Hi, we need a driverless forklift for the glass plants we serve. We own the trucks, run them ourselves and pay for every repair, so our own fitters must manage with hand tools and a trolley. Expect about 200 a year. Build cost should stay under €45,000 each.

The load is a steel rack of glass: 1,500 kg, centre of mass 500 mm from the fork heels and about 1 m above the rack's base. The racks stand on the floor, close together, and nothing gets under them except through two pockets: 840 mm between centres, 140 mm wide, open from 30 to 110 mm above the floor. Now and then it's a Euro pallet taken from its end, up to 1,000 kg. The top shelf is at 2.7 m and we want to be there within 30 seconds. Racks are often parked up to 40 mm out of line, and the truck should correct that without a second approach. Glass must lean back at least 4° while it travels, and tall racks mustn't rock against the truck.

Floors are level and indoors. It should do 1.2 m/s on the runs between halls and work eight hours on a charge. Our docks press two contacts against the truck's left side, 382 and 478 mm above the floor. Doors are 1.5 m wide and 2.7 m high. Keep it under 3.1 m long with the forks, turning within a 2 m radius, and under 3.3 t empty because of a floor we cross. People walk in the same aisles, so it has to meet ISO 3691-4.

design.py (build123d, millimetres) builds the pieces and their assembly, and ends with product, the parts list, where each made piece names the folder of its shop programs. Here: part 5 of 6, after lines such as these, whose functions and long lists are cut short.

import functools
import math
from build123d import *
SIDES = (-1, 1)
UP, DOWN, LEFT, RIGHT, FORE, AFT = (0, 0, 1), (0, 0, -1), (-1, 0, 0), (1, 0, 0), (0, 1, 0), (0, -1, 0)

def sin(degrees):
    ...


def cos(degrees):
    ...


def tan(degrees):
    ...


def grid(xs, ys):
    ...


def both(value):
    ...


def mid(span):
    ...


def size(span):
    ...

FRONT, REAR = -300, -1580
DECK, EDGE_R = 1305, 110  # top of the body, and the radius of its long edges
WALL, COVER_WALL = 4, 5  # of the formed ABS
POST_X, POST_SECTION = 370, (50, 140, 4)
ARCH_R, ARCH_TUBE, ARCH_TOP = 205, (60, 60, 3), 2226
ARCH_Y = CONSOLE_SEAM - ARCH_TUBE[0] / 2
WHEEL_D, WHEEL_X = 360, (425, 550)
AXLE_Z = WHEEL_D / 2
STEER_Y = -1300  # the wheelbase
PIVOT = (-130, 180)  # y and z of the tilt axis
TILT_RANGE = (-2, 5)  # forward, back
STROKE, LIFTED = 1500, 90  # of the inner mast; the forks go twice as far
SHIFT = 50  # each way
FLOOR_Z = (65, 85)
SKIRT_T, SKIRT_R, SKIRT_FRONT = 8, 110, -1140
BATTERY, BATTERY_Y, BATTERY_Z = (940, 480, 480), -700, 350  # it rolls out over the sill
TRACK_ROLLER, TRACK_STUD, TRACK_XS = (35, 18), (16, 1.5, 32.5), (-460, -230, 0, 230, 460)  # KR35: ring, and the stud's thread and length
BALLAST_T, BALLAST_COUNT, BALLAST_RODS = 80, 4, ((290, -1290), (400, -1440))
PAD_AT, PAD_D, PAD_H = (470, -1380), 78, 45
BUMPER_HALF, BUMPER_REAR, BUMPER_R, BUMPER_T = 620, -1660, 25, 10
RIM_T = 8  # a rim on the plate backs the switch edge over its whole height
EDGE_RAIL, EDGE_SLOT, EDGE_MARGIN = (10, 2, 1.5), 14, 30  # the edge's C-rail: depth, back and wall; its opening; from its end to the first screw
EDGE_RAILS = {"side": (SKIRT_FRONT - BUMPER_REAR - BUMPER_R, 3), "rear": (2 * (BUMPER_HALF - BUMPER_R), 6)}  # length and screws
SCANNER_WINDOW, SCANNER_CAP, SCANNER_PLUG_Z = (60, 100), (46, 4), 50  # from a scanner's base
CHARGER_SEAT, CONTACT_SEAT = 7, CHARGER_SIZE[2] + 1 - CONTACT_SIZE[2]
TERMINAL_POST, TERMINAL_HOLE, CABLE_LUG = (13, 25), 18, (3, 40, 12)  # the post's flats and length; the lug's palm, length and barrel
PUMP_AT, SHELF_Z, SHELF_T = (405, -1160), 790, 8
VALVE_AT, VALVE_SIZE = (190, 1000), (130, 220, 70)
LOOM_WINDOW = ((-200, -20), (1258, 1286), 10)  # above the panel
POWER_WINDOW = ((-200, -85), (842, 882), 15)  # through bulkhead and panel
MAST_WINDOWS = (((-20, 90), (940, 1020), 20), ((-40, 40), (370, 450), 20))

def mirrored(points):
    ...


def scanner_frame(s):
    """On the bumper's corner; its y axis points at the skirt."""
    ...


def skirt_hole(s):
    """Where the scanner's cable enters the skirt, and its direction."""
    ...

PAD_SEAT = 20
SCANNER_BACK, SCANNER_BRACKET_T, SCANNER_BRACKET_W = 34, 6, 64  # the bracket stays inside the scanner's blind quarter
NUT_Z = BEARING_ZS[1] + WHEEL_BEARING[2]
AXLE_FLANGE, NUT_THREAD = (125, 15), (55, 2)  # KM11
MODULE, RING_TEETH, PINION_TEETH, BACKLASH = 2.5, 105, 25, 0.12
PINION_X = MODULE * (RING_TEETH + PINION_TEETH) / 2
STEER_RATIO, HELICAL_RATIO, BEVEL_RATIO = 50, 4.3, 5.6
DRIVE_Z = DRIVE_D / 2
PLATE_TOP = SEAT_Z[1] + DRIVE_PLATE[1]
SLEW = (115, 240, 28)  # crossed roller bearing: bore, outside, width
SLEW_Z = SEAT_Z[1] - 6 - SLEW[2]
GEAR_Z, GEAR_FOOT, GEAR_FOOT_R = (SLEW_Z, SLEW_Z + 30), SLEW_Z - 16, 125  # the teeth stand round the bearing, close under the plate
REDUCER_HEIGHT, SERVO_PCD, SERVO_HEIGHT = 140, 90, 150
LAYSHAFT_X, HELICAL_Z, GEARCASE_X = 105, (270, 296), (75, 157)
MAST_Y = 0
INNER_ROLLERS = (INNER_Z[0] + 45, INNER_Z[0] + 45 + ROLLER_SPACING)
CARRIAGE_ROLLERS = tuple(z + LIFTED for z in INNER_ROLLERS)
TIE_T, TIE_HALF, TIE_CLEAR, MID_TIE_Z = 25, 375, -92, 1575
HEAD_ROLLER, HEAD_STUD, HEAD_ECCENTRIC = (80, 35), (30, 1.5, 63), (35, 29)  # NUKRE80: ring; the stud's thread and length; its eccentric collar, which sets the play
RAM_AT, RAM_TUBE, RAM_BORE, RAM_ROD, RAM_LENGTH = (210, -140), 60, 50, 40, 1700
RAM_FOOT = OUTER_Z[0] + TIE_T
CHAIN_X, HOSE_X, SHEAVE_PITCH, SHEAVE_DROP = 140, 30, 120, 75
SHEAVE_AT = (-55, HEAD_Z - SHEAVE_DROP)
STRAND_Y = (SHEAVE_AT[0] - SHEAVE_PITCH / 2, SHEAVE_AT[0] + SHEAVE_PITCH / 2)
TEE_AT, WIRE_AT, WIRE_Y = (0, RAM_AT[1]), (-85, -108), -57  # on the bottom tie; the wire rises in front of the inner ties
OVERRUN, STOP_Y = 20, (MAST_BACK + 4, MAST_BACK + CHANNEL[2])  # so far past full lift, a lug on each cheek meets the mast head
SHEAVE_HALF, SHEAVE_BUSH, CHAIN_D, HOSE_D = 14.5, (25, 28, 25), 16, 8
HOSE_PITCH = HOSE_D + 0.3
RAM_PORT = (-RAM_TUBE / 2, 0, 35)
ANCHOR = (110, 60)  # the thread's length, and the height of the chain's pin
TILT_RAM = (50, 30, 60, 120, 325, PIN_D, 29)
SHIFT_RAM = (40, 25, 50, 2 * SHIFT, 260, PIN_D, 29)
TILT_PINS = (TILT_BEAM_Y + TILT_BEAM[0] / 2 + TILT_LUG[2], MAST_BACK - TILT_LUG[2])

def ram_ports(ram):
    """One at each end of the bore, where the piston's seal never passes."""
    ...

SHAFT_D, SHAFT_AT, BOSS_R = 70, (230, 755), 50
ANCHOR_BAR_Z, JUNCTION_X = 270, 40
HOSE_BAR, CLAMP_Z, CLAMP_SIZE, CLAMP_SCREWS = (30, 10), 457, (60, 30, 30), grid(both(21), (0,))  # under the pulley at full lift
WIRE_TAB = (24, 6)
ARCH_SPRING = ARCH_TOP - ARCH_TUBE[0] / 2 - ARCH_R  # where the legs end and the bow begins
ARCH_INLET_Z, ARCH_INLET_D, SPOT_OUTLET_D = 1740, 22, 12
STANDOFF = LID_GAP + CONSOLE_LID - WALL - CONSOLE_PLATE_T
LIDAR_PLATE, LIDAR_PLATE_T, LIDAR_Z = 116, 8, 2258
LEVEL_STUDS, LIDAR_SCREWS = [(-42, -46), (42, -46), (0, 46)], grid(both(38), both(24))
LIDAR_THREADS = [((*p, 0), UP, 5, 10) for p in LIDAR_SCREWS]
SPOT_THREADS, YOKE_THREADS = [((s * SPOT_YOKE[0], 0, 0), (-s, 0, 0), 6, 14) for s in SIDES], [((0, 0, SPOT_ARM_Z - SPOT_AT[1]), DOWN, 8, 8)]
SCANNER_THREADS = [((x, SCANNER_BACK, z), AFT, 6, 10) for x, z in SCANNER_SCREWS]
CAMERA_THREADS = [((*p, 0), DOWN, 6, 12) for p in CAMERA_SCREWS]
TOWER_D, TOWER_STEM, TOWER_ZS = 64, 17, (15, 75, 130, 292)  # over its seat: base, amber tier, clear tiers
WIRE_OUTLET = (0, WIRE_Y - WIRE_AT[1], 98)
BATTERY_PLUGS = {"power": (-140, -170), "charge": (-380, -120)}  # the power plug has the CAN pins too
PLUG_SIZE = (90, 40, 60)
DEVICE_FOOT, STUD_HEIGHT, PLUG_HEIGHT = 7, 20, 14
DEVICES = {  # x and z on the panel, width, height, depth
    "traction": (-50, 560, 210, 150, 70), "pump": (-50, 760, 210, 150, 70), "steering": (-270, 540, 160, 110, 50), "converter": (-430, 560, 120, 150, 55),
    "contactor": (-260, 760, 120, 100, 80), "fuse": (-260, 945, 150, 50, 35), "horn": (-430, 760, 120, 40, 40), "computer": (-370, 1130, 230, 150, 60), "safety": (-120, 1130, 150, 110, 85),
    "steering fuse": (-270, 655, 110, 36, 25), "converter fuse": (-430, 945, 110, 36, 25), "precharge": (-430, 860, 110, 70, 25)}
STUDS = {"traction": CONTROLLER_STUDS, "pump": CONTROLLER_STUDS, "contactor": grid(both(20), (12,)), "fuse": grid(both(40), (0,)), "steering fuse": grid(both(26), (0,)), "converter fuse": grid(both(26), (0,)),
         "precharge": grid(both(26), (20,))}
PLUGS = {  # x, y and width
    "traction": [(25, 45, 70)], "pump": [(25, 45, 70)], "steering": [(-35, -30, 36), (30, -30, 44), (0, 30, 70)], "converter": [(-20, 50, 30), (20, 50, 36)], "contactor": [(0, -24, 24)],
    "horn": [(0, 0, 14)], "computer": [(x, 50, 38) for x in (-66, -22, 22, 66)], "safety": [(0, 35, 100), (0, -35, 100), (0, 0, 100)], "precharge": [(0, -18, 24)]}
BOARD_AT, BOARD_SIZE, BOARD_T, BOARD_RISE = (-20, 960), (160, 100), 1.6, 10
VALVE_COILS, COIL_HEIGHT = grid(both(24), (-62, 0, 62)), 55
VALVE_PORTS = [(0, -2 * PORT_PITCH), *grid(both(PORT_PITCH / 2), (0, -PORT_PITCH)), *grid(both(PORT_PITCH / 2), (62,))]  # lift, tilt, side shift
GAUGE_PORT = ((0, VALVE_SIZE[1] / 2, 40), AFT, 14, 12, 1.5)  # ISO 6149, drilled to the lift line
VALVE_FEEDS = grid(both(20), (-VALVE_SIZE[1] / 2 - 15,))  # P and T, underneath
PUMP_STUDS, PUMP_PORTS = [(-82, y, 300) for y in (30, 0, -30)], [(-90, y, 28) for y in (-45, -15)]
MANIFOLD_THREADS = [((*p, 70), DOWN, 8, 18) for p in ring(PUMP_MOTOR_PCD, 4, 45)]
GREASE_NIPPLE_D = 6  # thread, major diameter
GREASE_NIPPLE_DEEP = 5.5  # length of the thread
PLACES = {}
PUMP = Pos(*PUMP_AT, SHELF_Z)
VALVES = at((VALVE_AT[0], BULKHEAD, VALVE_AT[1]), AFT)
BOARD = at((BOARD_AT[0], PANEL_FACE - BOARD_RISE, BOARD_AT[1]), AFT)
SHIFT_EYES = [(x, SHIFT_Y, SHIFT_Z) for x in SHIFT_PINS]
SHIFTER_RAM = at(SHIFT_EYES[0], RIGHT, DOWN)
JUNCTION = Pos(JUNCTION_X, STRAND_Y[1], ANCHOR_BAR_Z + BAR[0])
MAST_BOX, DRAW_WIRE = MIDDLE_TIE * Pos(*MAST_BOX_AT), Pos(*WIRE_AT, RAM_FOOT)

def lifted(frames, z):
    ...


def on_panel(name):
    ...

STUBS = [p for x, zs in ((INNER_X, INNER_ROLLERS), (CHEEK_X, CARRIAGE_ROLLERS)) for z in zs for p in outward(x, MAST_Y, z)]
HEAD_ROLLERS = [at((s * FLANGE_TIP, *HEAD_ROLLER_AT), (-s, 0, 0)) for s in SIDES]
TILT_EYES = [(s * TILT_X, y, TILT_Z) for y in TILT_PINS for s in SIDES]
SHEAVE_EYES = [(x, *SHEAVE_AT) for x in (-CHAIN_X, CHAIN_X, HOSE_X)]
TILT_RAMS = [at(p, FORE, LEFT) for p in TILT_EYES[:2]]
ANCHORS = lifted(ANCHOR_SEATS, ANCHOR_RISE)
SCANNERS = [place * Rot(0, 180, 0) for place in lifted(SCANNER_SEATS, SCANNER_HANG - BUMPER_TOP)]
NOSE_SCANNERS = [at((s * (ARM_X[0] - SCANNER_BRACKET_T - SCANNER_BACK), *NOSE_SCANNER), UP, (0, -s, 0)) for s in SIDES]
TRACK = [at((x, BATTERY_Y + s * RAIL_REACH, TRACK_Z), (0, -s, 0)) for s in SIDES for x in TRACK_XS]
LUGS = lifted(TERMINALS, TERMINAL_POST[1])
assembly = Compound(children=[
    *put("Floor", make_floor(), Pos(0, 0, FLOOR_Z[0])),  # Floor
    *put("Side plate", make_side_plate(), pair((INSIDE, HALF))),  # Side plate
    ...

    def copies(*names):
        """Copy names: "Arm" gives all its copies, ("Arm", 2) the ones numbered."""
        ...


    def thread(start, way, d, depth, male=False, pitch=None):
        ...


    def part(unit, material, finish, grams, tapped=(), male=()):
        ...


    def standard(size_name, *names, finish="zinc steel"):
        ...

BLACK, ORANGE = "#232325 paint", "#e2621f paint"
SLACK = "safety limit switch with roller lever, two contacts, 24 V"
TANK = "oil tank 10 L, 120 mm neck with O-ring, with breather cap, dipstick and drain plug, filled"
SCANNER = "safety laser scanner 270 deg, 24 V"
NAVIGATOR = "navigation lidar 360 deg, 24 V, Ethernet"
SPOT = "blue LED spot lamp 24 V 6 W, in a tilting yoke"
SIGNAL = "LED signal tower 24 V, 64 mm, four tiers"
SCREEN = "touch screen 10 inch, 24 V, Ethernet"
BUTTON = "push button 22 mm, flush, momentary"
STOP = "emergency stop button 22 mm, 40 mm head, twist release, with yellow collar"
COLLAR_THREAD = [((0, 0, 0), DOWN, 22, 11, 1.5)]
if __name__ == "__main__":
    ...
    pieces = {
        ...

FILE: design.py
        "Chain anchor": part("leaf chain anchor M16 for BL534, with its pin", "alloy steel", "blackened steel", 500, male=[((0, 0, -4), DOWN, 16, ANCHOR[0] - 4)]),
        "Hose gland": part("split cable entry frame 90 x 50 with strain-relief inserts", "aluminium", "aluminium", 150), "Hose clamp": part("line clamp DIN 3015 for three 8 mm lines", "aluminium", "aluminium", 120),
        "Hose tee": part("hydraulic tee block G3/8 with lowering restrictor", "steel", "zinc steel", 800),
        "Draw-wire encoder": part("draw-wire safety encoder 5 m, CANopen, 24 V", "aluminium", BLACK, 700), "Inclinometer": part("inclinometer, CANopen, 24 V", "aluminium", BLACK, 120),
        "Slack-chain switch": part(SLACK, "zinc", "#c9381f paint", 260), "Slack-chain lever": part(SLACK, "steel", "zinc steel", 60),
        "Junction box": part("sensor junction box IP67, six plugs", "aluminium", BLACK, 250), "Depth camera": part("depth camera for rack detection, 24 V, Ethernet", "aluminium", BLACK, 350, CAMERA_THREADS),
        "Tube plug": part("ribbed tube plug 50 x 50", "LDPE", "black plastic", 16),
        "Switch edge": part("safety switch edge 25 x 22 with clip foot for a C-rail, moulded corners and end caps, made to length", "rubber EPDM", "black rubber", 1400),
        **{f"{kind.capitalize()} edge rail": part(f"C-rail 25 x 10 for a switch edge, {length} long, drilled", "aluminium", "black anodised aluminium", round(0.22 * length)) for kind, (length, _) in EDGE_RAILS.items()},
        "Safety scanner": part(SCANNER, "aluminium", BLACK, 450, SCANNER_THREADS), "Scanner window": part(SCANNER, "PC", "#151517 plastic", 100),
        "Lidar body": part(NAVIGATOR, "aluminium", BLACK, 700, LIDAR_THREADS), "Lidar window": part(NAVIGATOR, "PC", "#d8d8d2 plastic", 200), "Lidar cap": part(NAVIGATOR, "PC", "black plastic", 50),
        "Spot lamp": part(SPOT, "aluminium", BLACK, 380, SPOT_THREADS), "Spot yoke": part(SPOT, "steel", BLACK, 160, YOKE_THREADS), "Spot lens": part(SPOT, "PC", "#1c55e6 plastic", 40),
        "Signal tower base": part(SIGNAL, "PC", "black plastic", 150, male=[((0, 0, 0), DOWN, 20, TOWER_STEM, 1.5)]), "Signal tower amber tier": part(SIGNAL, "PC", "#f6d81e plastic", 60), "Signal tower clear tiers": part(SIGNAL, "PC", "#e6e4e0 plastic", 180),
        "Antenna": part("Wi-Fi puck antenna, self-adhesive", "ASA", "black plastic", 90),
        "Touch screen": part(SCREEN, "PC-ABS", "#d5c9c6 plastic", 1100), "Screen glass": part(SCREEN, "glass", "#45474f paint", 130),
        "Charge gauge": part("battery charge gauge 24 V, CANopen, snap-in", "PC-ABS", "#e4d6cc plastic", 50),
        "Key switch": part("key selector switch 22 mm, two positions", "zinc", "chrome", 60, male=COLLAR_THREAD), "Push button": part(BUTTON, "zinc", "chrome", 35, male=COLLAR_THREAD),
        "Start button cap": part(BUTTON, "PC", "#a9a9b0 plastic", 3), "Halt button cap": part(BUTTON, "PC", "#a01c14 plastic", 3),
        "Emergency stop button": part(STOP, "PA6", "black plastic", 14, male=COLLAR_THREAD), "Emergency stop head": part(STOP, "PA6", "red plastic", 14), "Emergency stop collar": part(STOP, "PA6", "#f0b428 plastic", 12),
        "Ring nut": part("ring nut M22 x 1.5", "PA6", "grey plastic", 4, [((0, 0, -WALL), DOWN, 22, 6, 1.5)]), "Contact block": part("clip-on contact block, two contacts, 24 V 3 A", "PA6", "grey plastic", 28),
        "Hand pendant": part("hand control pendant with enabling switch, 24 V", "PA6", "#4a221c plastic", 650),
        "Pendant socket": part("circular panel connector M20 with plug, 8 poles", "brass", "black plastic", 70, male=[((0, 0, 0), DOWN, 20, 16, 1.5)]), "Panel nut": part("lock nut M20 x 1.5", "brass", "nickel", 10, [((0, 0, 0), UP, 20, 5, 1.5)]),
        "Battery": part("lithium iron phosphate battery 48 V 300 Ah in a steel case, with protection, thermistors, charge contactor and plugs", "steel", "#2c2f33 paint", 250000),
        "Pump manifold": part("gear pump 13 L/min on its manifold, with suction pipe, strainer, return filter, check valve and 135 bar relief valve", "aluminium", "aluminium", 7200, MANIFOLD_THREADS),
        "Pump motor": part("AC pump motor 48 V 3.5 kW, 3000 rpm, with speed sensor and coupling", "steel and aluminium", BLACK, 19000),
        "Oil tank": part(TANK, "HDPE", "#e8e4d2 plastic", 8800), "Filler cap": part(TANK, "PA6", "black plastic", 40), "Tank clip": part("worm-drive hose clip 120 to 140", "stainless steel", "steel", 45),
        "Valve bank": part("proportional valve bank, three sections, six coils 24 V 0.8 A, with load-holding valves and a 110 bar relief valve for tilt and side shift", "steel", "zinc steel", 9000, [GAUGE_PORT]),
        "Pressure sensor": part("two-channel safety pressure transducer 250 bar, M14 x 1.5, 24 V", "stainless steel", "steel", 150, male=[((0, 0, 0), DOWN, GAUGE_PORT[2], 11, GAUGE_PORT[4])]),
        "Terminal post": part("hexagon terminal post M8 x 25, male and female", "brass", "brass", 28, [((0, 0, TERMINAL_POST[1]), DOWN, 8, 16)], [((0, 0, 0), DOWN, 8, 9)]),
        "Cable lug": part("crimped cable lug 35 mm2, M8, with its sleeve", "tinned copper", "nickel", 22), "Precharge unit": part("precharge relay with 22 ohm 100 W resistor, 24 V coil", "aluminium", "aluminium", 300),
        "Motor controller": part("AC motor controller 48 V 250 A, CANopen, with safe torque off and brake output", "aluminium", BLACK, 2200),
        "Steering drive": part("servo drive 48 V 60 A peak, CANopen, with safe torque off", "aluminium", "#3c5a86 paint", 800),
        "Converter": part("isolated DC-DC converter 48 V to 24 V 15 A, with input and output fuses", "aluminium", "aluminium", 1000),
        "Main contactor": part("DC contactor 48 V 400 A, 24 V coil with suppressor and mirror contact", "PA6-GF30 V0", "#d9c9a0 plastic", 1300), "Main fuse": part("bolt-down fuse 250 A in its holder", "PA6-GF30 V0", "grey plastic", 200),
        "Steering fuse": part("bolt-down fuse 40 A in its holder", "PA6-GF30 V0", "grey plastic", 90), "Converter fuse": part("bolt-down fuse 15 A in its holder", "PA6-GF30 V0", "grey plastic", 90),
        "Horn": part("disc horn 24 V 1 A", "steel", "zinc steel", 300), "Vehicle computer": part("fanless vehicle computer 24 V 40 W with CAN, Ethernet, Wi-Fi and digital outputs", "aluminium", "aluminium", 2100),
        "Safety controller": part("two-channel safety controller 24 V", "PC-ABS V0", "#e8c21c plastic", 600),
        **{name: part(f"flanged spacer collar M{d} x {length}", "stainless steel", finish, grams) for name, d, length, finish, grams in (
            ("Pad collar", 12, PAD_H - PAD_SEAT, "steel", 25), ("Cover collar", 8, COVER_WALL, "blackened steel", 3), ("Hood collar", 8, WALL, "steel", 3), ("Contact collar", 8, CONTACT_SEAT, "steel", 4),
            ("Charging plate collar", 6, CHARGER_SEAT, "blackened steel", 3), ("Lid collar", 6, WALL, "steel", 2))},
        "Arch grommet": part("grommet for a 22 mm hole", "rubber EPDM", "black rubber", 2), "Spot grommet": part("grommet for a 12 mm hole", "rubber EPDM", "black rubber", 1),
        "Beam grommet": part("grommet for a 25 mm hole", "rubber EPDM", "black rubber", 2),
        **{name: part(f"sleeve grommet for a 22 mm hole, {wall} mm wall", "rubber EPDM", "black rubber", 3) for name, wall in (("Skirt grommet", 8), ("Crown grommet", 11))},
        **{name: part("edge trim, cut to length", "rubber EPDM", "black rubber", grams) for name, grams in (("Upper window trim", 15), ("Lower window trim", 12), ("Loom window trim", 17), ("Power window trim", 19))},
        "Grease nipple": part("grease nipple M6, DIN 71412 B, 45 degrees", "zinc steel", "zinc steel", 6.1, male=[((0, 0, -GREASE_NIPPLE_DEEP), UP, GREASE_NIPPLE_D, GREASE_NIPPLE_DEEP)]),
        "Lid standoff": part("hexagon standoff M6 x 40, male and female", "brass", "nickel", 26, [((0, 0, STANDOFF), DOWN, 6, 13)], [((0, 0, 0), DOWN, 6, 9)]),
        "Board standoff": part("hexagon standoff M3 x 10, male and female", "brass", "nickel", 2, [((0, 0, BOARD_RISE), DOWN, 3, 7)], [((0, 0, 0), DOWN, 3, 6)]),

        **standard("ISO4762 M3x6", "Board screw"), **standard("ISO4762 M4x10", "Speed encoder screw, thread lock", "Encoder pinion screw, thread lock"), **standard("ISO4762 M4x12", "Encoder flange screw, thread lock"),
        **standard("ISO4762 M5x10", "Board cover screw"), **standard("ISO4762 M5x16", "Encoder screw", "Lidar screw", "Device screw", "Roller screw, thread lock"),
        **standard("ISO4762 M6x14", "Scanner screw, thread lock", "Pin screw, thread lock", "Yoke screw, thread lock"), **standard("ISO4762 M6x16", "Charging plate screw, thread lock", "Sensor screw", "Junction box screw", "Shell screw", finish="blackened steel"), **standard("ISO4762 M6x20", "Servo screw"),
        **standard("ISO4762 M6x16", "Camera screw"), **standard("ISO4762 M6x30", "Hose gland screw"), **standard("ISO4762 M6x40", "Hose clamp screw", "Pallet sensor screw"), **standard("ISO4762 M6x70", "Tee screw"), **standard("ISO4762 M6x80", "Brake screw"),
        **standard("ISO4762 M8x16", "Contact screw", "Terminal screw"),
        **standard("ISO4762 M8x20", "Valve bank screw", "Panel screw", "Pump screw"), **standard("ISO4762 M8x25", "Pump motor screw", "Reducer screw"), **standard("ISO4762 M8x35", "Inner ring screw"), **standard("ISO4762 M8x50", "Outer ring screw"),
        **standard("ISO4762 M10x20", "Shelf screw, thread lock", "Battery clamp screw, thread lock"), **standard("ISO4762 M10x25", "Foot screw", finish="blackened steel"), **standard("ISO4762 M10x30", "Traction motor screw", "Battery screw"),
        **standard("ISO4762 M12x30", "Drive hub screw, thread lock", "Shaft cap screw, thread lock", "Pinion screw, thread lock", "Fork stop screw, thread lock"), **standard("ISO4762 M12x40", "Pad screw", "Axle screw", "Drive plate screw", "Cylinder foot screw"),
        **standard("ISO4762 M16x50", "Cylinder head screw", finish="blackened steel"), **standard("ISO7380 M6x12", "Door screw, thread lock", "Lid screw"), **standard("ISO7380 M8x12", "Hatch screw, thread lock", "Mast rail screw, thread lock"), **standard("ISO7380 M8x16", "Hood screw"),
        **standard("ISO7380 M8x16", "Cover screw", "Spot screw, thread lock", finish="blackened steel"), **standard("ISO7380 M8x25", "Bumper screw", "Pivot pin screw, thread lock", "Nose bracket screw, thread lock"), **standard("ISO7380 M10x25", "Bearing cover screw, thread lock", finish="blackened steel"),
        **standard("ISO7380 M6x8", "Edge rail screw, thread lock"), **standard("ISO10642 M6x20", "Slide pad screw, thread lock"), **standard("ISO7380 M6x12", "Pillar screw, thread lock", finish="blackened steel"), **standard("ISO4026 M12x16", "Fork set screw, thread lock"),
        **standard("ROD M20x370", "Ballast rod"), **standard("ISO7089 M20", "Ballast washer"), **standard("ISO4032 M20", "Ballast nut"), **standard("ISO4032 M16", "Anchor nut"),
        **standard("MAGNET 30x5", "Pendant magnet", finish="nickel"), **standard("ROD M6x40", "Levelling stud, thread lock", "Scanner stud, thread lock"), **standard("ISO4032 M6", "Levelling nut", "Scanner nut", "Charging plate nut"),
    }
    pieces["Stub axle"]["threads"] = [thread((0, 0, NUT_Z), UP, NUT_THREAD[0], 14, True, NUT_THREAD[1])]
    pieces["Floor"]["threads"] = [thread((*p, size(FLOOR_Z)), DOWN, 20, size(FLOOR_Z)) for p in mirrored(BALLAST_RODS)]
    pieces["Levelling plate"]["threads"] = [thread((*p, 0), UP, 6, LIDAR_PLATE_T) for p in LEVEL_STUDS]

    # ------------------------------------------------------------ Bodies and joints
    def side(k, *names):
        """The copies of these pieces on the left (0) or the right (1)."""
        return [c for name in names for c in copies(name)[k * len(PLACES[name]) // 2:][:len(PLACES[name]) // 2]]

    HANDS = ("left", "right")
    ROLLER_PARTS = ("Roller stub", "Mast roller inner ring", "Roller shim", "Roller screw, thread lock")
    bodies = {
        "chassis": ["Floor-1"],
        "steering head": copies("Slewing bearing outer ring", "Outer ring screw", "Ring gear", "Gearbox housing"),
        "drive wheel": copies("Gearbox output shaft", "Drive hub", "Drive tyre", "Drive hub screw, thread lock"),
        "layshaft": copies("Gearbox layshaft"),
        "traction rotor": copies("Traction motor rotor", "Gearbox input pinion", "Brake disc", "Speed encoder hub"),
        "steering pinion": copies("Steering reducer output", "Pinion key", "Steering pinion", "Pinion washer", "Pinion screw, thread lock"),
        "servo rotor": copies("Steering servo rotor", "Steering reducer input"),
        "encoder shaft": copies("Steering encoder shaft", "Encoder key", "Encoder pinion", "Encoder washer", "Encoder pinion screw, thread lock"),
        **{f"{hand} wheel": side(k, "Wheel hub", "Load tyre", "Wheel bearing outer ring", "Bearing cover", "Bearing cover screw, thread lock") for k, hand in enumerate(HANDS)},
        "outer mast": copies("Outer rail", "Top tie", "Middle tie", "Bottom tie", "Bottom web", "Mast foot", "Gusset", "Pivot bush", ("Tilt lug", 5, 6, 7, 8), ("Clevis pin", 3, 4), ("Pin screw, thread lock", 3, 4), "Lift cylinder",
                             "Cylinder foot screw", "Hose tee", "Tee screw", "Draw-wire encoder", "Inclinometer", "Slack-chain switch", "Slack-chain lever", "Sensor screw", ("Junction box", 2), ("Junction box screw", 3, 4),
                             ("Chain anchor", 1, 2), ("Anchor nut", 1, 2, 5, 6, 9, 10), "Hose gland", "Hose gland screw", "Roller bracket", "Head roller stud", "Head roller nut", "Cylinder liner", "Mast rail screw, thread lock"),
        **{f"{hand} tilt barrel": side(k, "Tilt cylinder") for k, hand in enumerate(HANDS)},
        **{f"{hand} tilt rod": side(k, "Tilt cylinder rod") for k, hand in enumerate(HANDS)},
        "inner mast": copies("Inner rail", "Inner tie", "Mast head", "Head web", "Head gusset", "Sheave lug", ("Clevis pin", 5, 6, 7), ("Pin screw, thread lock", 5, 6, 7), "Lift cylinder rod", "Cylinder head screw") + side(0, *ROLLER_PARTS),
        **{f"{hand} sheave": side(k, "Chain sheave", "Sheave bush") for k, hand in enumerate(HANDS)},
        "hose pulley": copies("Hose pulley"),
        "carriage": copies("Carriage cheek", "Lower cross bar", "Upper cross bar", "Shaft hanger", "Shifter hook", "Anchor bar", "Shaft bush", "Slide pad", "Slide pad screw, thread lock", "Shift bracket", ("Clevis pin", 8), ("Pin screw, thread lock", 8), ("Junction box", 1), ("Junction box screw", 1, 2),
                           ("Chain anchor", 3, 4), ("Anchor nut", 3, 4, 7, 8, 11, 12), "Hose bar", "Wire tab", "Hose clamp", "Hose clamp screw") + side(1, *ROLLER_PARTS),
        **{f"{body} {k}": [c] for body, name in (("roller", "Mast roller outer ring"), ("side roller", "Mast side roller"), ("head roller", "Head roller"), ("battery roller", "Battery roller")) for k, c in enumerate(copies(name), 1)},
        "shifter": copies("Shifter side", "Shifter bar", "Shift block", "Shift lug", "Fork stop", "Fork stop screw, thread lock", "Shifter top", "Backrest hoop", "Backrest rail", "Backrest bar", "Stabiliser arm", "Stabiliser rail", "Stabiliser post", "Stabiliser stub", "Stabiliser pad",
                          "Tube plug", "Fork shaft", "Shaft cap", "Shaft cap screw, thread lock", "Fork", "Fork sensor", "Fork set screw, thread lock", "Pallet sensor", "Pallet sensor screw", "Depth camera", "Camera screw", ("Clevis pin", 9), ("Pin screw, thread lock", 9)),
        "shift barrel": copies("Shift cylinder"),
        "shift rod": copies("Shift cylinder rod"),
    }

    def joint(name, kind, on, moves, point, axis, span=None):
        return {"name": name, "type": kind, "on": on, "moves": moves, "at": list(point), "axis": list(axis), **({"range": list(span)} if span else {})}

    LIFT_RANGE = (-LIFTED, STROKE - LIFTED)
    TILT_SLACK = (TILT_RAM[4] - size(TILT_PINS), TILT_RAM[4] + TILT_RAM[3] - size(TILT_PINS))
    joints = [
        joint("steer", "hinge", "chassis", "steering head", (0, STEER_Y, SLEW_Z + SLEW[2] / 2), UP, both(180)),
        joint("drive", "hinge", "steering head", "drive wheel", (0, STEER_Y, DRIVE_Z), LEFT),
        joint("layshaft", "hinge", "steering head", "layshaft", (LAYSHAFT_X, STEER_Y, HELICAL_Z[0]), UP),
        joint("traction rotor", "hinge", "steering head", "traction rotor", (0, STEER_Y, GEAR_Z[0]), UP),  # its bearings are in the fixed stator, on the steering axis
        joint("steering pinion", "hinge", "chassis", "steering pinion", (PINION_X, STEER_Y, PLATE_TOP), UP),
        joint("servo rotor", "hinge", "chassis", "servo rotor", (PINION_X, STEER_Y, PLATE_TOP + REDUCER_HEIGHT), UP),
        joint("encoder shaft", "hinge", "chassis", "encoder shaft", (-PINION_X, STEER_Y, PLATE_TOP), UP),
        *[joint(f"{hand} wheel", "hinge", "chassis", f"{hand} wheel", (s * mid(WHEEL_X), 0, AXLE_Z), LEFT) for s, hand in zip(SIDES, HANDS)],
        joint("tilt", "hinge", "chassis", "outer mast", (0, *PIVOT), RIGHT, TILT_RANGE),
        *[joint(f"{hand} tilt barrel", "hinge", "chassis", f"{hand} tilt barrel", p, RIGHT) for p, hand in zip(TILT_EYES, HANDS)],
        *[joint(f"{hand} tilt rod", "slide", f"{hand} tilt barrel", f"{hand} tilt rod", p, FORE, TILT_SLACK) for p, hand in zip(TILT_EYES[2:], HANDS)],
        joint("lift", "slide", "outer mast", "inner mast", (0, MAST_Y, INNER_ROLLERS[1]), UP, LIFT_RANGE),
        joint("carriage", "slide", "inner mast", "carriage", (0, MAST_Y, CARRIAGE_ROLLERS[1]), UP, (LIFT_RANGE[0], LIFT_RANGE[1] + OVERRUN)),
        *[joint(name, "hinge", "inner mast", name, p, RIGHT) for name, p in zip(("left sheave", "right sheave", "hose pulley"), SHEAVE_EYES)],
        *[joint(f"roller {k + 1}", "hinge", "inner mast" if k < 4 else "carriage", f"roller {k + 1}", (stub * Pos(0, 0, 26)).position, RIGHT) for k, stub in enumerate(STUBS)],
        *[joint(f"side roller {k + 1}", "hinge", "inner mast" if k < 4 else "carriage", f"side roller {k + 1}", place.position, FORE) for k, place in enumerate(PLACES["Mast side roller"])],
        *[joint(f"head roller {k + 1}", "hinge", "outer mast", f"head roller {k + 1}", place.position, RIGHT) for k, place in enumerate(lifted(HEAD_ROLLERS, HEAD_ROLLER[1] / 2))],
        *[joint(f"battery roller {k + 1}", "hinge", "chassis", f"battery roller {k + 1}", place.position, FORE) for k, place in enumerate(lifted(TRACK, TRACK_ROLLER[1] / 2))],
        joint("side shift", "slide", "carriage", "shifter", (0, *SHAFT_AT), RIGHT, both(SHIFT)),
        joint("shift barrel", "hinge", "carriage", "shift barrel", SHIFT_EYES[0], UP),
        joint("shift rod", "slide", "shift barrel", "shift rod", SHIFT_EYES[1], RIGHT, both(SHIFT)),
    ]
    couples = [
        {"follows": "layshaft", "drive": "drive", "ratio": BEVEL_RATIO, "between": ["Gearbox layshaft-1", "Gearbox output shaft-1"], "unit": True},
        {"follows": "traction rotor", "drive": "layshaft", "ratio": -HELICAL_RATIO, "between": ["Gearbox input pinion-1", "Gearbox layshaft-1"], "unit": True},
        {"follows": "steering pinion", "drive": "steer", "ratio": -RING_TEETH / PINION_TEETH, "between": ["Steering pinion-1", "Ring gear-1"]},
        {"follows": "servo rotor", "drive": "steering pinion", "ratio": STEER_RATIO, "between": ["Steering reducer input-1", "Steering reducer output-1"], "unit": True},
        {"follows": "encoder shaft", "drive": "steer", "ratio": -RING_TEETH / PINION_TEETH, "between": ["Encoder pinion-1", "Ring gear-1"]},
        {"follows": "carriage", "drive": "lift", "ratio": 1, "cable": True},  # the two leaf chains; they only pull, and its weight lowers it
    ]
    # Lift: rollers, sheaves, chains and seals pass 90% and the lines lose 3 bar, so the rated load rises at 110 bar. Rated at the 118 bar that end a lift, peak at the pump's relief, 135 bar.
    # Tilt and side shift: rated at 100 bar, peak at their own relief, 110 bar. The steering drive's current limit sets its peak.
    # Lift and tilt each name one of their two cylinders and give the force of both; a cylinder's "brake" is its load-holding valve
    drives = [
        {"joint": "drive", "by": ["Traction motor stator-1", "Traction motor rotor-1"], "rated": 160, "peak": 430, "speed": 627, "brake": True, "with": "steer"},
        {"joint": "steer", "by": ["Steering servo stator-1", "Steering servo rotor-1"], "rated": 450, "peak": 900, "speed": 85},
        {"joint": "lift", "by": ["Lift cylinder-1", "Lift cylinder rod-1"], "rated": 40600, "peak": 46600, "speed": 55, "brake": True},
        {"joint": "tilt", "by": ["Tilt cylinder-1", "Tilt cylinder rod-1"], "rated": 22600, "peak": 24900, "speed": 1.5, "brake": True},
        {"joint": "side shift", "by": ["Shift cylinder-1", "Shift cylinder rod-1"], "rated": 7600, "peak": 8400, "speed": 30, "brake": True},
    ]

    # ------------------------------------------------------------ Joins; the welds are MIG fillets, those of the door clips spot welds
    def all_to(kind, one, *others):
        return [[a, b, kind] for a in copies(one) for b in copies(*others)]

    def in_turn(kind, first, second):
        """Each copy of the first to its own copy of the second, in the order of their numbers."""
        a, b = copies(first), copies(second)
        return [[c, b[k * len(b) // len(a)], kind] for k, c in enumerate(a)]

    # Screws that have thread lock in their name get the medium grade, or in acetal a nylon patch; the others hold by their preload.
    joins = [
        *all_to("weld", "Floor", "Side plate", "Front wall", "Bulkhead", "Arm", "Well wall", "Skirt"), *all_to("weld", "Side plate", "Front wall", "Bulkhead", "Tilt beam", "Deck", "Skirt"),
        *all_to("weld", "Arm", "Front wall", "Bulkhead", "Battery rail"), *in_turn("weld", "Fender", "Arm"), *in_turn("weld", "Fender", "Side plate"), *all_to("weld", "Drive seat", "Well wall", "Bulkhead"),
        *all_to("weld", "Tilt beam", ("Tilt lug", 1, 2, 3, 4)), *all_to("weld", "Deck beam", "Deck", "Bulkhead"), *in_turn("weld", "Hood rail", "Side plate"),
        *all_to("weld", "Hood ledge", "Bulkhead"), *all_to("weld", "Bumper rim", "Bumper plate"),
        *all_to("weld", "Left door", ("Door clip", 1, 2, 3, 4)), *all_to("weld", "Right door", ("Door clip", 5, 6, 7, 8)),
        *all_to("weld", "Outer rail", "Top tie", "Middle tie", "Bottom tie"), *all_to("weld", "Bottom tie", "Bottom web", "Mast foot"), *in_turn("weld", "Mast foot", "Outer rail"), *all_to("weld", "Bottom web", "Mast foot"),
        *in_turn("weld", ("Gusset", 1, 3, 2, 4), "Outer rail"), *in_turn("weld", ("Tilt lug", 5, 6, 7, 8), "Outer rail"), *all_to("weld", "Top tie", ("Gusset", 1, 2)), *all_to("weld", "Middle tie", ("Gusset", 3, 4)),
        *in_turn("weld", "Roller bracket", "Outer rail"), *all_to("weld", "Top tie", "Roller bracket"),
        *all_to("weld", "Inner rail", "Inner tie", "Mast head"), *all_to("weld", "Mast head", "Head web", "Head gusset", "Sheave lug"), *in_turn("weld", "Head gusset", "Inner rail"), *in_turn("weld", ("Roller stub", 1, 3, 2, 4), "Inner rail"),
        *all_to("weld", "Carriage cheek", "Lower cross bar", "Upper cross bar", "Anchor bar", "Hose bar"), *in_turn("weld", ("Roller stub", 5, 7, 6, 8), "Carriage cheek"),
        *all_to("weld", "Upper cross bar", "Shaft hanger"), *all_to("weld", "Lower cross bar", "Shifter hook"), *all_to("weld", ("Carriage cheek", 1), "Shift bracket"), *all_to("weld", "Hose bar", "Wire tab"), *all_to("weld", "Shift block", "Shift lug"),
        *all_to("weld", "Shifter side", "Shifter bar", "Shifter top", "Backrest hoop"), *all_to("weld", "Shifter bar", "Shift block", "Fork stop"), *all_to("weld", "Backrest hoop", "Backrest rail", "Backrest bar"),
        *all_to("weld", "Backrest rail", "Backrest bar"), *all_to("weld", "Stabiliser arm", "Shifter top", "Backrest rail", "Stabiliser rail"), *all_to("weld", "Stabiliser post", "Stabiliser rail"),
        *in_turn("weld", "Stabiliser stub", ("Stabiliser rail", 1, 2)), *in_turn("weld", "Stabiliser stub", ("Stabiliser rail", 2, 3)),
        *in_turn("weld", "Console post", "Post foot"), *all_to("weld", "Console beam", "Console post", "Arch"), *all_to("weld", "Arch", "Console plate", "Tower bracket", "Spot arm", "Lidar base"),
        *in_turn("press", "Load tyre", "Wheel hub"), *in_turn("press", "Drive tyre", "Drive hub"), *in_turn("press", "Wheel bearing outer ring", "Wheel hub"), *in_turn("press", "Pivot bush", "Mast foot"),
        *in_turn("press", "Sheave bush", "Chain sheave"), *in_turn("press", "Shaft bush", "Shaft hanger"), *in_turn("press", "Tube plug", "Stabiliser post"),  # sold oversize and drawn as fitted
        *all_to("snap", "Oil tank", "Pump manifold"), *all_to("clamp", "Tank clip", "Oil tank"),  # the neck goes over a bead and its O-ring, and the clip closes it there
        *all_to("snap", "Switch edge", "Rear edge rail"),
        *in_turn("glue", "Stabiliser pad", "Stabiliser post"), *all_to("glue", "Hood", "Hood rib"), *all_to("glue", "Console shell", "Shell post", "Rating plate", "Antenna"),  # methacrylate for ribs and posts, adhesive tape for the rest
        *all_to("snap", "Arch", "Arch grommet", "Spot grommet", "Crown grommet"), *all_to("snap", "Console beam", "Beam grommet"), *all_to("snap", "Skirt", "Skirt grommet"), *all_to("snap", "Middle tie", "Cylinder liner"),
        *all_to("snap", "Front wall", "Upper window trim", "Lower window trim"), *all_to("snap", "Bulkhead", "Loom window trim"), *all_to("snap", "Controller panel", "Power window trim"),
        *all_to("snap", "Console shell", "Touch screen", "Charge gauge"), *all_to("glue", "Hand pendant", "Pendant magnet"), *all_to("magnet", "Pendant magnet", "Deck"),
        *[[a, b, "clamp"] for a, b in zip(copies("Contact block"), copies("Key switch", "Push button", "Emergency stop button"))],  # each clips onto its operator and takes its wires
    ]

    # ------------------------------------------------------------ Order of assembly
    def step(way, travel, *names):
        return [{"put": copies(*names), "from": list(way), "travel": travel}]

    def singly(way, travel, *names):
        return [{"put": [c], "from": list(way), "travel": travel} for c in copies(*names)]

    def sideways(travel, name, sign=1):
        """Left copies from the left and right copies from the right; sign -1: from between them."""
        return [{"put": [c], "from": [sign * math.copysign(1, (place * Pos(0, 0, 1)).position.X), 0, 0], "travel": travel} for c, place in zip(copies(name), PLACES[name if isinstance(name, str) else name[0]])]

    def axially(travel, *names, sign=1):
        """Each copy comes along its own z axis; those with the same axis go in together."""
        ways = {}
        for c in copies(*names):
            name, _, number = c.rpartition("-")
            ways.setdefault(tuple(round(sign * v, 5) + 0 for v in Plane(PLACES[name][int(number) - 1]).z_dir), []).append(c)
        return [{"put": together, "from": list(way), "travel": travel} for way, together in ways.items()]

    def group(name, *steps):
        return [{"group": name, "steps": [s for part_of in steps for s in part_of]}]

    def bring(name, *moves):
        """A group, by the moves that lead from its place outward."""
        return [{"put": ["@" + name], "path": [list(m) for m in moves]}]

    BAY = (0, -600, 0)  # out through the open rear of the drive bay

    def from_bay(rise, *names):
        return [{"put": copies(*names), "path": [[0, 0, rise], list(BAY)]}]

    def first(*names):
        return [{"put": copies(*names)}]

    def rollers(*numbers):
        parts = lambda k: ([("Roller shim", k)], [("Mast roller inner ring", k), ("Mast roller outer ring", k), ("Mast side roller", k)], [("Roller screw, thread lock", 2 * k - 1, 2 * k)])
        return [s for k in numbers for names in parts(k) for s in step((SIDES[1 - k % 2], 0, 0), 45, *names)]

    def nose(k):
        hand, screws = HANDS[k], ("Scanner screw, thread lock", 2 * k + 5, 2 * k + 6)
        return group(f"{hand} nose", first(("Nose bracket", k + 1)), step((-SIDES[k], 0, 0), 40, ("Safety scanner", k + 3), ("Scanner window", k + 3)), axially(15, screws)) + bring(f"{hand} nose", (0, 120, 0))

    def battery_bar(k):
        return step(UP, 15, ("Battery bar", k)) + axially(35, ("Battery screw", 2 * k - 1, 2 * k))

    def anchors(*numbers):
        return [s for k in numbers for s in group(f"anchor {k}", first(("Chain anchor", k)), step(DOWN, 100, ("Anchor nut", k + 8))) + bring(f"anchor {k}", (0, 0, 90)) + axially(60, ("Anchor nut", k)) + axially(45, ("Anchor nut", k + 4))]

    def pinned(*numbers):
        return [s for k in numbers for s in axially(60, ("Clevis pin", k)) + axially(20, ("Pin screw, thread lock", k))]

    def wheel(k):
        way, hand, bearing = (SIDES[k], 0, 0), HANDS[k], lambda n: [(f"Wheel bearing {r} ring", 2 * k + n) for r in ("inner", "outer")]
        return (group(f"{hand} wheel", first(("Wheel hub", k + 1)), step((-SIDES[k], 0, 0), 130, ("Load tyre", k + 1)), step(way, 115, *bearing(1)), step(way, 90, ("Bearing spacer", k + 1)), step(way, 50, *bearing(2)),
                      step(way, 30, ("Bearing cover", k + 1)), axially(40, ("Bearing cover screw, thread lock", *range(6 * k + 1, 6 * k + 7)))) + bring(f"{hand} wheel", (SIDES[k] * 160, 0, 0)))

    # Each weldment is joined in a jig, on mandrels through its finished bores, and painted before anything is fitted to it
    order = [
        *first("Floor"), *step(UP, 1300, "Bulkhead"), *step(UP, 400, "Arm"), *step(UP, 1100, "Front wall"), *step(UP, 400, "Well wall"), *step(UP, 100, "Drive seat"), *step(UP, 900, "Battery rail"),
        *sideways(100, "Side plate"), *step(UP, 100, "Fender"), *group("tilt beam", first("Tilt beam"), step(FORE, 50, ("Tilt lug", 1, 2, 3, 4))), *bring("tilt beam", (0, 0, 300)), *step(UP, 100, "Hood rail"),

        *step(AFT, 500, "Skirt"), *step(UP, 50, "Deck beam"), *step(UP, 150, "Deck"), *step(FORE, 30, "Hood ledge"), *axially(20, "Pillar screw, thread lock"),
        *[s for k in range(1, len(TRACK) + 1) for s in axially(40, ("Battery roller stud", k), ("Battery roller", k))],
        *[{"put": side(k, "Battery roller nut"), "path": [[0, s * 20, 0], [0, 0, 100], [0, -s * 100, 0], [1100, 0, 0]]} for k, s in enumerate(SIDES)],

        *[s for k in range(2 * BALLAST_COUNT) for s in from_bay(350, ("Ballast plate", k + 1))], *axially(380, "Ballast rod"), *axially(40, "Ballast washer"), *axially(40, "Ballast nut"),
        *step(DOWN, 15, "Anti-tip pad"), *axially(50, "Pad collar"), *axially(45, "Pad screw"),

        *group("drive unit", first("Gearbox housing", "Gearbox input pinion", "Gearbox layshaft", "Gearbox output shaft"), step(UP, 80, "Ring gear"), step(UP, 40, "Slewing bearing inner ring", "Slewing bearing outer ring"),
               axially(80, "Outer ring screw"), step(UP, 20, "Seat ring"), step(UP, 30, "Drive plate"), axially(50, "Inner ring screw"),
               group("drive wheel", first("Drive hub"), step(LEFT, 135, "Drive tyre")), bring("drive wheel", (-200, 0, 0)), axially(45, "Drive hub screw, thread lock")),
        *bring("drive unit", (0, 0, 420), BAY), *from_bay(50, "Drive plate screw"),

        *group("panel", first("Controller panel"), axially(30, "Motor controller", "Steering drive", "Converter", "Main contactor", "Main fuse", "Steering fuse", "Converter fuse", "Precharge unit", "Horn", "Vehicle computer", "Safety controller"), axially(25, "Device screw"),
               axially(15, "Board standoff"), axially(15, "Valve board"), axially(15, "Board screw"), axially(40, "Board cover"), axially(15, "Board cover screw")),
        *bring("panel", BAY), *axially(600, "Panel screw"), *step(FORE, 30, "Upper window trim", "Lower window trim", "Loom window trim", "Power window trim"), *axially(15, "Skirt grommet"),
        *group("valves", first("Valve bank"), axially(20, "Pressure sensor")), *bring("valves", BAY), *axially(30, "Valve bank screw"),
        *group("power unit", first("Pump shelf"), step(UP, 345, "Pump manifold"), axially(25, "Pump screw"), step(UP, 30, "Pump motor"), axially(30, "Pump motor screw"),
               group("tank", first("Oil tank", "Filler cap"), step(UP, 30, "Tank clip")), bring("tank", (0, 0, -345))), *bring("power unit", BAY), *axially(25, "Shelf screw, thread lock"),

        *group("steering gear", first("Steering reducer housing", "Steering reducer output", "Steering reducer input"), step(RIGHT, 15, "Pinion key"), step(DOWN, 60, "Steering pinion"), axially(10, "Pinion washer"), axially(35, "Pinion screw, thread lock")),
        *bring("steering gear", (0, 0, 140), BAY), *from_bay(170, "Reducer screw"), *from_bay(50, "Steering servo stator", "Steering servo rotor"), *from_bay(180, "Servo screw"),
        *group("encoder", first("Steering encoder", "Steering encoder shaft"), step(DOWN, 50, "Encoder cup"), axially(15, "Encoder flange screw, thread lock"), step(RIGHT, 10, "Encoder key"), step(DOWN, 25, "Encoder pinion"),
               axially(10, "Encoder washer"), axially(15, "Encoder pinion screw, thread lock")), *bring("encoder", (0, 0, 110), BAY), *from_bay(100, "Encoder screw"),
        *from_bay(100, "Traction motor stator", "Traction motor rotor"), *from_bay(300, "Traction motor screw"), *from_bay(95, "Brake body", "Brake disc"), *from_bay(90, "Brake screw"),
        *from_bay(35, "Speed encoder", "Speed encoder hub"), *from_bay(75, "Speed encoder screw, thread lock"),

        *group("mast", first(("Outer rail", 1, 2)), step(AFT, 150, "Bottom tie", "Middle tie"), step(UP, 40, "Top tie"), step(AFT, 150, "Mast foot"), step(AFT, 30, "Bottom web"), step(AFT, 200, "Gusset"), step(AFT, 50, ("Tilt lug", 5, 6, 7, 8)),
               step(FORE, 50, "Roller bracket"), *[axially(70, ("Head roller stud", k), ("Head roller", k)) for k in (1, 2)], axially(30, "Head roller nut"), axially(35, "Cylinder liner"), axially(20, "Mast rail screw, thread lock"),
               axially(45, "Pivot bush"), step(UP, 100, "Hose tee"), from_bay(160, "Tee screw"), singly(UP, 50, ("Junction box", 2), "Inclinometer"), axially(25, ("Junction box screw", 3, 4)),
               anchors(1, 2), step(UP, 50, "Slack-chain switch", "Slack-chain lever"), axially(25, ("Sensor screw", 1, 2, 3, 4, 5, 6)),
               axially(25, "Hose gland"), axially(35, "Hose gland screw"), *[step(UP, 1950, ("Lift cylinder", k), ("Lift cylinder rod", k)) for k in (1, 2)], axially(45, "Cylinder foot screw"),
               group("inner mast", first("Inner rail"), step(AFT, 30, "Inner tie"),
                     group("mast head", first("Mast head"), step(DOWN, 80, "Head web", "Sheave lug")), bring("mast head", (0, 0, 150)),  # its lugs are reamed on the bench, before it goes between the rails
                     step(AFT, 130, "Head gusset"), axially(20, ("Roller stub", 1, 2, 3, 4)), rollers(1, 2, 3, 4),
                     *[group(f"sheave {k}", first(("Chain sheave", k)), axially(35, ("Sheave bush", k))) + bring(f"sheave {k}", (0, 0, -120)) for k in (1, 2)], step(DOWN, 120, "Hose pulley"),
                     [{"put": [f"Clevis pin-{k}"], "path": [[s * 54, 0, 0], [0, 200, 0]]} for k, s in zip((5, 6), SIDES)], axially(20, ("Pin screw, thread lock", 5, 6)), pinned(7)),
               bring("inner mast", (0, 0, 1900)), axially(60, "Cylinder head screw"),
               group("carriage", first("Lower cross bar", "Upper cross bar", "Anchor bar", "Hose bar"), sideways(30, "Carriage cheek"), step(FORE, 60, "Shaft hanger"), step(DOWN, 60, "Shifter hook"),
                     step(AFT, 30, "Wire tab"), step(RIGHT, 30, "Shift bracket"), axially(20, ("Roller stub", 5, 6, 7, 8)), axially(30, "Shaft bush"), rollers(5, 6, 7, 8),
                     axially(60, "Slide pad"), axially(30, "Slide pad screw, thread lock"), anchors(3, 4),
                     axially(20, ("Junction box", 1)), axially(25, ("Junction box screw", 1, 2)), axially(20, "Hose clamp"), axially(45, "Hose clamp screw")),
               bring("carriage", (0, 0, -800)), step(FORE, 420, "Draw-wire encoder"), axially(25, ("Sensor screw", 7, 8))),
        *bring("mast", (0, 500, 0)),
        *[s for k, hand in enumerate(HANDS) for s in group(f"{hand} pivot pin", first(("Pivot pin", k + 1)), axially(15, ("Grease nipple", k + 1))) + bring(f"{hand} pivot pin", (SIDES[k] * 120, 0, 0))], *axially(30, "Pivot pin screw, thread lock"),
        *[s for k in (1, 2) for s in step(UP, 150, ("Tilt cylinder", k), ("Tilt cylinder rod", k))], *pinned(1, 2, 3, 4),
        *nose(0), *nose(1), *axially(30, "Nose bracket screw, thread lock"), *axially(60, "Stub axle"), *axially(50, "Axle screw"), *wheel(0), *wheel(1), *axially(30, "Axle lock nut"),

        *group("shifter", first("Shifter bar", "Shifter top"),
               group("shift clevis", first("Shift block"), step(LEFT, 30, "Shift lug")), bring("shift clevis", (0, 0, 30)),  # its lugs are reamed on the bench, before it goes on the bar
               sideways(30, "Shifter side"), step(FORE, 30, "Fork stop"),
               group("backrest", first("Backrest hoop"), step(FORE, 40, "Backrest rail"), step(FORE, 40, "Backrest bar")), bring("backrest", (0, -120, 0)), step(FORE, 100, "Stabiliser arm"),
               group("stabiliser", first("Stabiliser rail"), step(FORE, 60, "Stabiliser stub"), step(FORE, 60, "Stabiliser post")), bring("stabiliser", (0, 60, 0)),
               axially(25, "Tube plug"), axially(20, "Stabiliser pad"), step(DOWN, 50, "Depth camera"), axially(100, "Camera screw"), axially(35, "Fork stop screw, thread lock"), axially(20, "Pallet sensor"), axially(45, "Pallet sensor screw")),
        *bring("shifter", (0, 0, 30), (0, 200, 0)),
        *step(FORE, 100, "Shift cylinder", "Shift cylinder rod"), *pinned(8, 9), *step(FORE, 150, ("Fork", 1), ("Fork sensor", 1)), *step(FORE, 150, ("Fork", 2), ("Fork sensor", 2)),
        *step(RIGHT, 1200, "Fork shaft"), *[{"put": [f"Shaft cap-{k + 1}"], "path": [[s * 5, 0, 0], [0, 150, 0]]} for k, s in enumerate(SIDES)], *axially(40, "Shaft cap screw, thread lock"), *axially(30, "Fork set screw, thread lock"),

        *group("console frame", first("Post foot"), step(UP, 30, "Console post"), step(UP, 30, "Console beam"), step(UP, 30, "Arch"), step(FORE, 30, "Console plate"), step(AFT, 30, "Tower bracket", "Spot arm"), step(UP, 30, "Lidar base"),
               axially(15, "Arch grommet", "Spot grommet", "Crown grommet"), axially(180, "Beam grommet")),
        *bring("console frame", (0, 0, 50)), *axially(35, "Foot screw"),
        *group("lidar", first("Lidar body", "Lidar window", "Lidar cap"), step(DOWN, 30, "Levelling plate"), axially(25, "Lidar screw"), step(DOWN, 20, "Levelling stud, thread lock"), axially(30, ("Levelling nut", 1, 2, 3))),
        *bring("lidar", (0, 0, 40)), *from_bay(-15, ("Levelling nut", 4, 5)), *axially(15, ("Levelling nut", 6)),
        *group("spot", first("Spot lamp", "Spot lens", "Spot yoke"), axially(20, "Yoke screw, thread lock")), *bring("spot", (0, 0, -30)), *axially(25, "Spot screw, thread lock"),
        *group("console", first("Console shell"), step(FORE, 200, "Shell post"), axially(50, "Touch screen", "Screen glass"), axially(50, "Charge gauge"), axially(30, "Key switch"),
               axially(30, "Push button", "Start button cap", "Halt button cap"), axially(30, "Emergency stop button", "Emergency stop head", "Emergency stop collar"), axially(20, "Ring nut", sign=-1),
               axially(20, "Contact block", sign=-1), axially(25, "Rating plate", "Antenna")),
        *bring("console", (0, -250, 0)), *axially(25, "Shell screw"), *step(UP, 40, "Signal tower base", "Signal tower amber tier", "Signal tower clear tiers"),
        {"put": ["Panel nut-2"], "path": [[0, 0, -70], [0, 250, 0]]}, *axially(15, "Lid standoff"), *axially(60, "Console lid"), *axially(10, "Lid collar"), *axially(20, "Lid screw"),
        *axially(25, "Pendant socket"), *axially(20, ("Panel nut", 1)), *group("pendant", first("Hand pendant"), step(DOWN, 10, "Pendant magnet")), *bring("pendant", (0, 0, 20), (0, -400, 0)),

        *group("bumper", first("Bumper plate"), step(AFT, 600, "Bumper rim"), axially(20, "Side edge rail", "Rear edge rail"), axially(20, "Edge rail screw, thread lock"), step(AFT, 600, "Switch edge"),
               axially(20, "Scanner stud, thread lock"), axially(25, ("Scanner nut", *range(1, 7))), axially(25, "Scanner bracket"), axially(15, ("Scanner nut", *range(7, 13))),
               *[step(-scanner_frame(s).y_dir, 80, ("Safety scanner", k), ("Scanner window", k)) for k, s in enumerate(SIDES, 1)], axially(15, ("Scanner screw, thread lock", 1, 2, 3, 4))),
        *bring("bumper", (0, -600, 0)), *axially(30, "Bumper screw"), *step(AFT, 20, "Hatch"), *axially(20, "Hatch screw, thread lock"),
        *battery_bar(1), *step(RIGHT, 1150, "Battery"), *battery_bar(2), *axially(25, "Battery clamp screw, thread lock"),
        *group("left door", first("Left door"), step(RIGHT, 30, ("Door clip", 1, 2, 3, 4)), group("charging plate", first("Charging plate"), axially(15, "Charging contact"), axially(15, "Contact collar"), axially(25, "Contact screw")), bring("charging plate", (-30, 0, 0)),
               axially(20, "Charging plate collar"), axially(25, "Charging plate screw, thread lock"), axially(15, "Charging plate nut"), axially(20, "Terminal post"), axially(15, "Cable lug"), axially(20, "Terminal screw")),
        *bring("left door", (0, 24, 0), (0, 0, 25), (-80, 0, 0)),
        *group("right door", first("Right door"), step(LEFT, 30, ("Door clip", 5, 6, 7, 8))), *bring("right door", (0, 24, 0), (0, 0, 25), (80, 0, 0)), *axially(20, "Door screw, thread lock"),
        *group("hood", first("Hood"), step(DOWN, 180, "Hood rib")), *bring("hood", (0, 0, 200)), *axially(10, "Hood collar"), *axially(20, "Hood screw"), *from_bay(60, "Rear cover"), *axially(10, "Cover collar"), *axially(25, "Cover screw"),
    ]

    # ------------------------------------------------------------ Chains, hoses and cables
    def bends(points, radius):
        """Points and directions along a polyline whose corners are bent to that radius."""
        points = [Vector(p) for p in points]
        ways = [(b - a).normalized() for a, b in zip(points, points[1:])]
        stations = [(points[0], ways[0])]
        for corner, before, after in zip(points[1:], ways, ways[1:]):
            half = before.get_angle(after) / 2
            crown = corner + (after - before).normalized() * radius * (1 / cos(half) - 1)
            stations += [(corner - before * radius * tan(half), before), (crown, (before + after).normalized()), (corner + after * radius * tan(half), after)]
        stations.append((points[-1], ways[-1]))
        return [s for s, last in zip(stations, [None, *stations]) if last is None or (s[0] - last[0]).length > 0.5]

    def cable(d, finish, points, *moving, radius=None):
        """It starts on the chassis; each (body, points) after that is clipped to its body, and the spans between hang free."""
        parts = [part_of for part_of in (("chassis", points), *moving) if part_of[1]]
        return {"d": d, "finish": finish, "through": [[body, [round(v, 2) for v in p], [round(v, 4) for v in way]] for body, run in parts for p, way in bends(run, radius or 3.5 * d)]}

    def spot(frame, point):
        return tuple((frame * Pos(*point)).position)

    def on(point, way, distance):
        return tuple(Vector(point) + Vector(way) * distance)

    def plug(name, k=0, across=0):
        x, y, _ = PLUGS[name][k]
        return spot(on_panel(name), (x + across, y, DEVICES[name][4] + PLUG_HEIGHT))

    def stud(name, k, way=AFT):
        """Where a cable's lug leaves that stud."""
        point = spot(on_panel(name), (*STUDS[name][k], DEVICES[name][4] + 12))
        return on(point, way, STUD_HEIGHT - 12 if way == AFT else 4)

    def terminal(place):
        return spot(BOARD, (*place, BOARD_T))

    def contact(place, x, y):
        return spot(place, (7 * x, 13 * y, -47))

    def loom(start, y, end, turn=None):
        """Out of a plug to the plane y, and in that plane to end (x, z): along x first, along z first, or straight."""
        knee = {"x": [(end[0], y, start[2])], "z": [(start[0], y, end[1])], None: []}[turn]
        return [start, (start[0], y, start[2]), *knee, (end[0], y, end[1])]

    def link(start, end, y, turn=None):
        return [*loom(start, y, end[::2], turn), end]

    def over_sheave(x):
        y, z = SHEAVE_AT
        arc = [(x, y - SHEAVE_PITCH / 2, z), (x, y - SHEAVE_PITCH / 2, z + SHEAVE_PITCH / 2), (x, y + SHEAVE_PITCH / 2, z + SHEAVE_PITCH / 2), (x, y + SHEAVE_PITCH / 2, z)]
        return "inner mast", arc

    def reeved(d, finish, x, before, after, *beyond):
        """Up the outer mast, over a sheave of the inner mast and down to the carriage."""
        fixed, free = cable(d, finish, *before), cable(d, finish, [], ("carriage", after), *beyond)
        return {**fixed, "through": fixed["through"] + cable(d, finish, [], over_sheave(x), radius=SHEAVE_PITCH / 2)["through"] + free["through"]}

    def to_mast(x, z, points, rest):
        """Through the front wall's upper window, and in a free bow to the outer mast."""
        return [*points, (x, FRONT - 20, z)], ("outer mast", rest)

    def up_post(x, y, *rest):
        return [(x, y, DECK - 25), *rest]

    def in_arch(s):
        bow = [(s * ARCH_R * cos(a), ARCH_Y, ARCH_SPRING + ARCH_R * sin(a)) for a in (10, 30, 50, 70)]
        return [(s * (POST_X - 2), ARCH_Y - 3, ARCH_INLET_Z), (s * ARCH_R, ARCH_Y, ARCH_INLET_Z), *bow]

    def from_skirt(s, drop, *rest):
        """In at the skirt's corner, and up past the ballast."""
        hole, inward = skirt_hole(s)
        corner = on(on(hole, inward, 42 + 2 * drop), DOWN, drop)
        return [*rest, on(corner, UP, 290 - drop), corner]

    def to_bay(start, y):
        """From a plug of the safety controller through the loom window."""
        return [start, (start[0], y, start[2]), (start[0], y, LOOM_Z), (start[0], -975, LOOM_Z)]

    def to_lower_window(start, y, down, x, z):
        """Over the tilt beam, and down in front of the battery."""
        return [*to_bay(start, y), (start[0], -700, 1150), (start[0], down, 1150), (start[0], down, 700), (x, down, 520), (x, down, z), (x, FRONT + 25, z)]

    def hanging(d, finish, start, points, end):
        """A loop that lies as it falls; start and end are (point, direction)."""
        run = [start[0], *points, end[0]]
        ways = [start[1], *[(Vector(b) - Vector(a)).normalized() for a, b in zip(run, run[2:])], end[1]]
        return {"d": d, "finish": finish, "through": [["chassis", list(p), [round(v, 4) for v in way]] for p, way in zip(run, ways)]}

    HOSE, PLUS, MINUS, PHASE, CORD = "black rubber", "red rubber", "black rubber", "orange rubber", "grey rubber"
    HOSE_XS = [HOSE_X + k * HOSE_PITCH for k in (-1, 0, 1)]
    WINDOW_Z, LOOM_Z, PLUG_Z = mid(MAST_WINDOWS[0][1]), mid(LOOM_WINDOW[1]), mid(POWER_WINDOW[1])
    PORTS = [spot(VALVES, (*p, -30)) for p in VALVE_PORTS]
    TEE = (*TEE_AT, RAM_FOOT + 35)
    BOX_TOP = spot(JUNCTION, (HOSE_XS[2] - JUNCTION_X, 0, 50))
    WIRE_ENDS = spot(DRAW_WIRE, WIRE_OUTLET), (WIRE_AT[0], WIRE_Y, CLAMP_Z - WIRE_TAB[1] / 2)
    HOSE_TURN = CLAMP_Z - CLAMP_SIZE[1] / 2 - 3.5 * HOSE_D
    SHIFT_PORTS = [spot(SHIFTER_RAM, p) for p in ram_ports(SHIFT_RAM)]
    SHIFT_SENSOR_X = SHIFT_PORTS[1][0] + 25  # its cord enters the gland, clear of the hose's nut
    TILT_PORTS = [(hand, spot(ram, p)) for hand, ram in zip(HANDS, TILT_RAMS) for p in ram_ports(TILT_RAM)]
    POWER = [(BATTERY_PLUGS["power"][0] + x, BATTERY_Y + BATTERY_PLUGS["power"][1] - PLUG_SIZE[1] / 2, PLUG_Z) for x in (-10, 15, 36)]  # plus, minus, CAN
    CHARGE = [(BATTERY_PLUGS["charge"][0] - PLUG_SIZE[0] / 2, BATTERY_Y + BATTERY_PLUGS["charge"][1] + y, PLUG_Z) for y in (10, -10)]
    CHARGE_LUGS = [spot(place, (CABLE_LUG[1], 0, CABLE_LUG[2] / 2)) for place in LUGS[::-1]]
    COILS = [spot(VALVES, (*VALVE_COILS[k], VALVE_SIZE[2] + COIL_HEIGHT)) for k in (0, 3, 4, 1, 5, 2)]
    SCANNER_PLUGS = [spot(f, (0, SCANNER_BACK + 14, SCANNER_PLUG_Z)) for f in SCANNERS + NOSE_SCANNERS]
    EDGE_OUT = on(on(skirt_hole(-1)[0], skirt_hole(-1)[1], -22), DOWN, 6.5)
    EDGE_LEAD_XS = (14 - BUMPER_HALF, -BUMPER_HALF - RIM_T - EDGE_RAIL[0] - 8)  # along the inside of the rim, and round its end into the edge's end cap
    EDGE_LEAD = [EDGE_OUT[:2], (EDGE_LEAD_XS[0], EDGE_OUT[1] + 70), *grid(EDGE_LEAD_XS, (SKIRT_FRONT + 16,)), (EDGE_LEAD_XS[1], SKIRT_FRONT)]

    def strand(k):
        return [(HOSE_XS[k], STRAND_Y[0], 1300), (HOSE_XS[k], STRAND_Y[0], MID_TIE_Z + TIE_T)]

    def clamped(k):
        return (HOSE_XS[k], STRAND_Y[1], CLAMP_Z + CLAMP_SIZE[1] / 2)

    def anchored(k):
        top = spot(ANCHORS[k], (0, 0, ANCHOR[1] + 12))
        return [top, on(top, UP, 20)]

    chains = [reeved(CHAIN_D, "blackened steel", s * CHAIN_X, ([], ("outer mast", anchored(k))), anchored(k + 2)[::-1]) for k, s in enumerate(SIDES)]  # leaf chain BL534, drawn as a round strand
    hoses = [  # each ends in a swivel fitting
        *[cable(14, HOSE, [spot(PUMP, p), (*on(spot(PUMP, p), LEFT, reach)[:2], z), (x, y, z), (x, y, top)]) for p, reach, (x, y, top), z in
          zip(PUMP_PORTS, (145, 105), [spot(VALVES, (*p, 45)) for p in VALVE_FEEDS], [SHELF_Z + PUMP_PORTS[0][2]] * 2)],
        cable(14, HOSE, [PORTS[0], (PORTS[0][0], -385, PORTS[0][2]), (0, -385, 560), (0, -385, 410), (0, FRONT - 20, 410)], ("outer mast", [on(TEE, UP, 100), on(TEE, UP, 31)])),
        *[cable(12, HOSE, [], ("outer mast", [on(TEE, RIGHT, s * 34), on(TEE, RIGHT, s * (RAM_AT[0] + RAM_PORT[0]))])) for s in SIDES],
        *[cable(HOSE_D, HOSE, [port, (port[0], end[1], port[2]), (end[0] - math.copysign(38, end[0]), end[1], port[2])], (f"{hand} tilt barrel", [on(end, DOWN, 2), end]))
          for port, (hand, end) in zip(PORTS[1:5], TILT_PORTS)],
        *[reeved(HOSE_D, HOSE, x, to_mast(x, WINDOW_Z, [port, (port[0], y, port[2]), (x, y, port[2]), (x, -800, port[2]), (x, -720, WINDOW_Z)], strand(k)),
                 [clamped(k), (x, STRAND_Y[1], HOSE_TURN), (x, 62, HOSE_TURN), (end[0], across, end[2]), end])
          for k, (x, port, y, across, end) in enumerate(zip(HOSE_XS, PORTS[5:], (-900, -870), (62, 122), SHIFT_PORTS))],
    ]
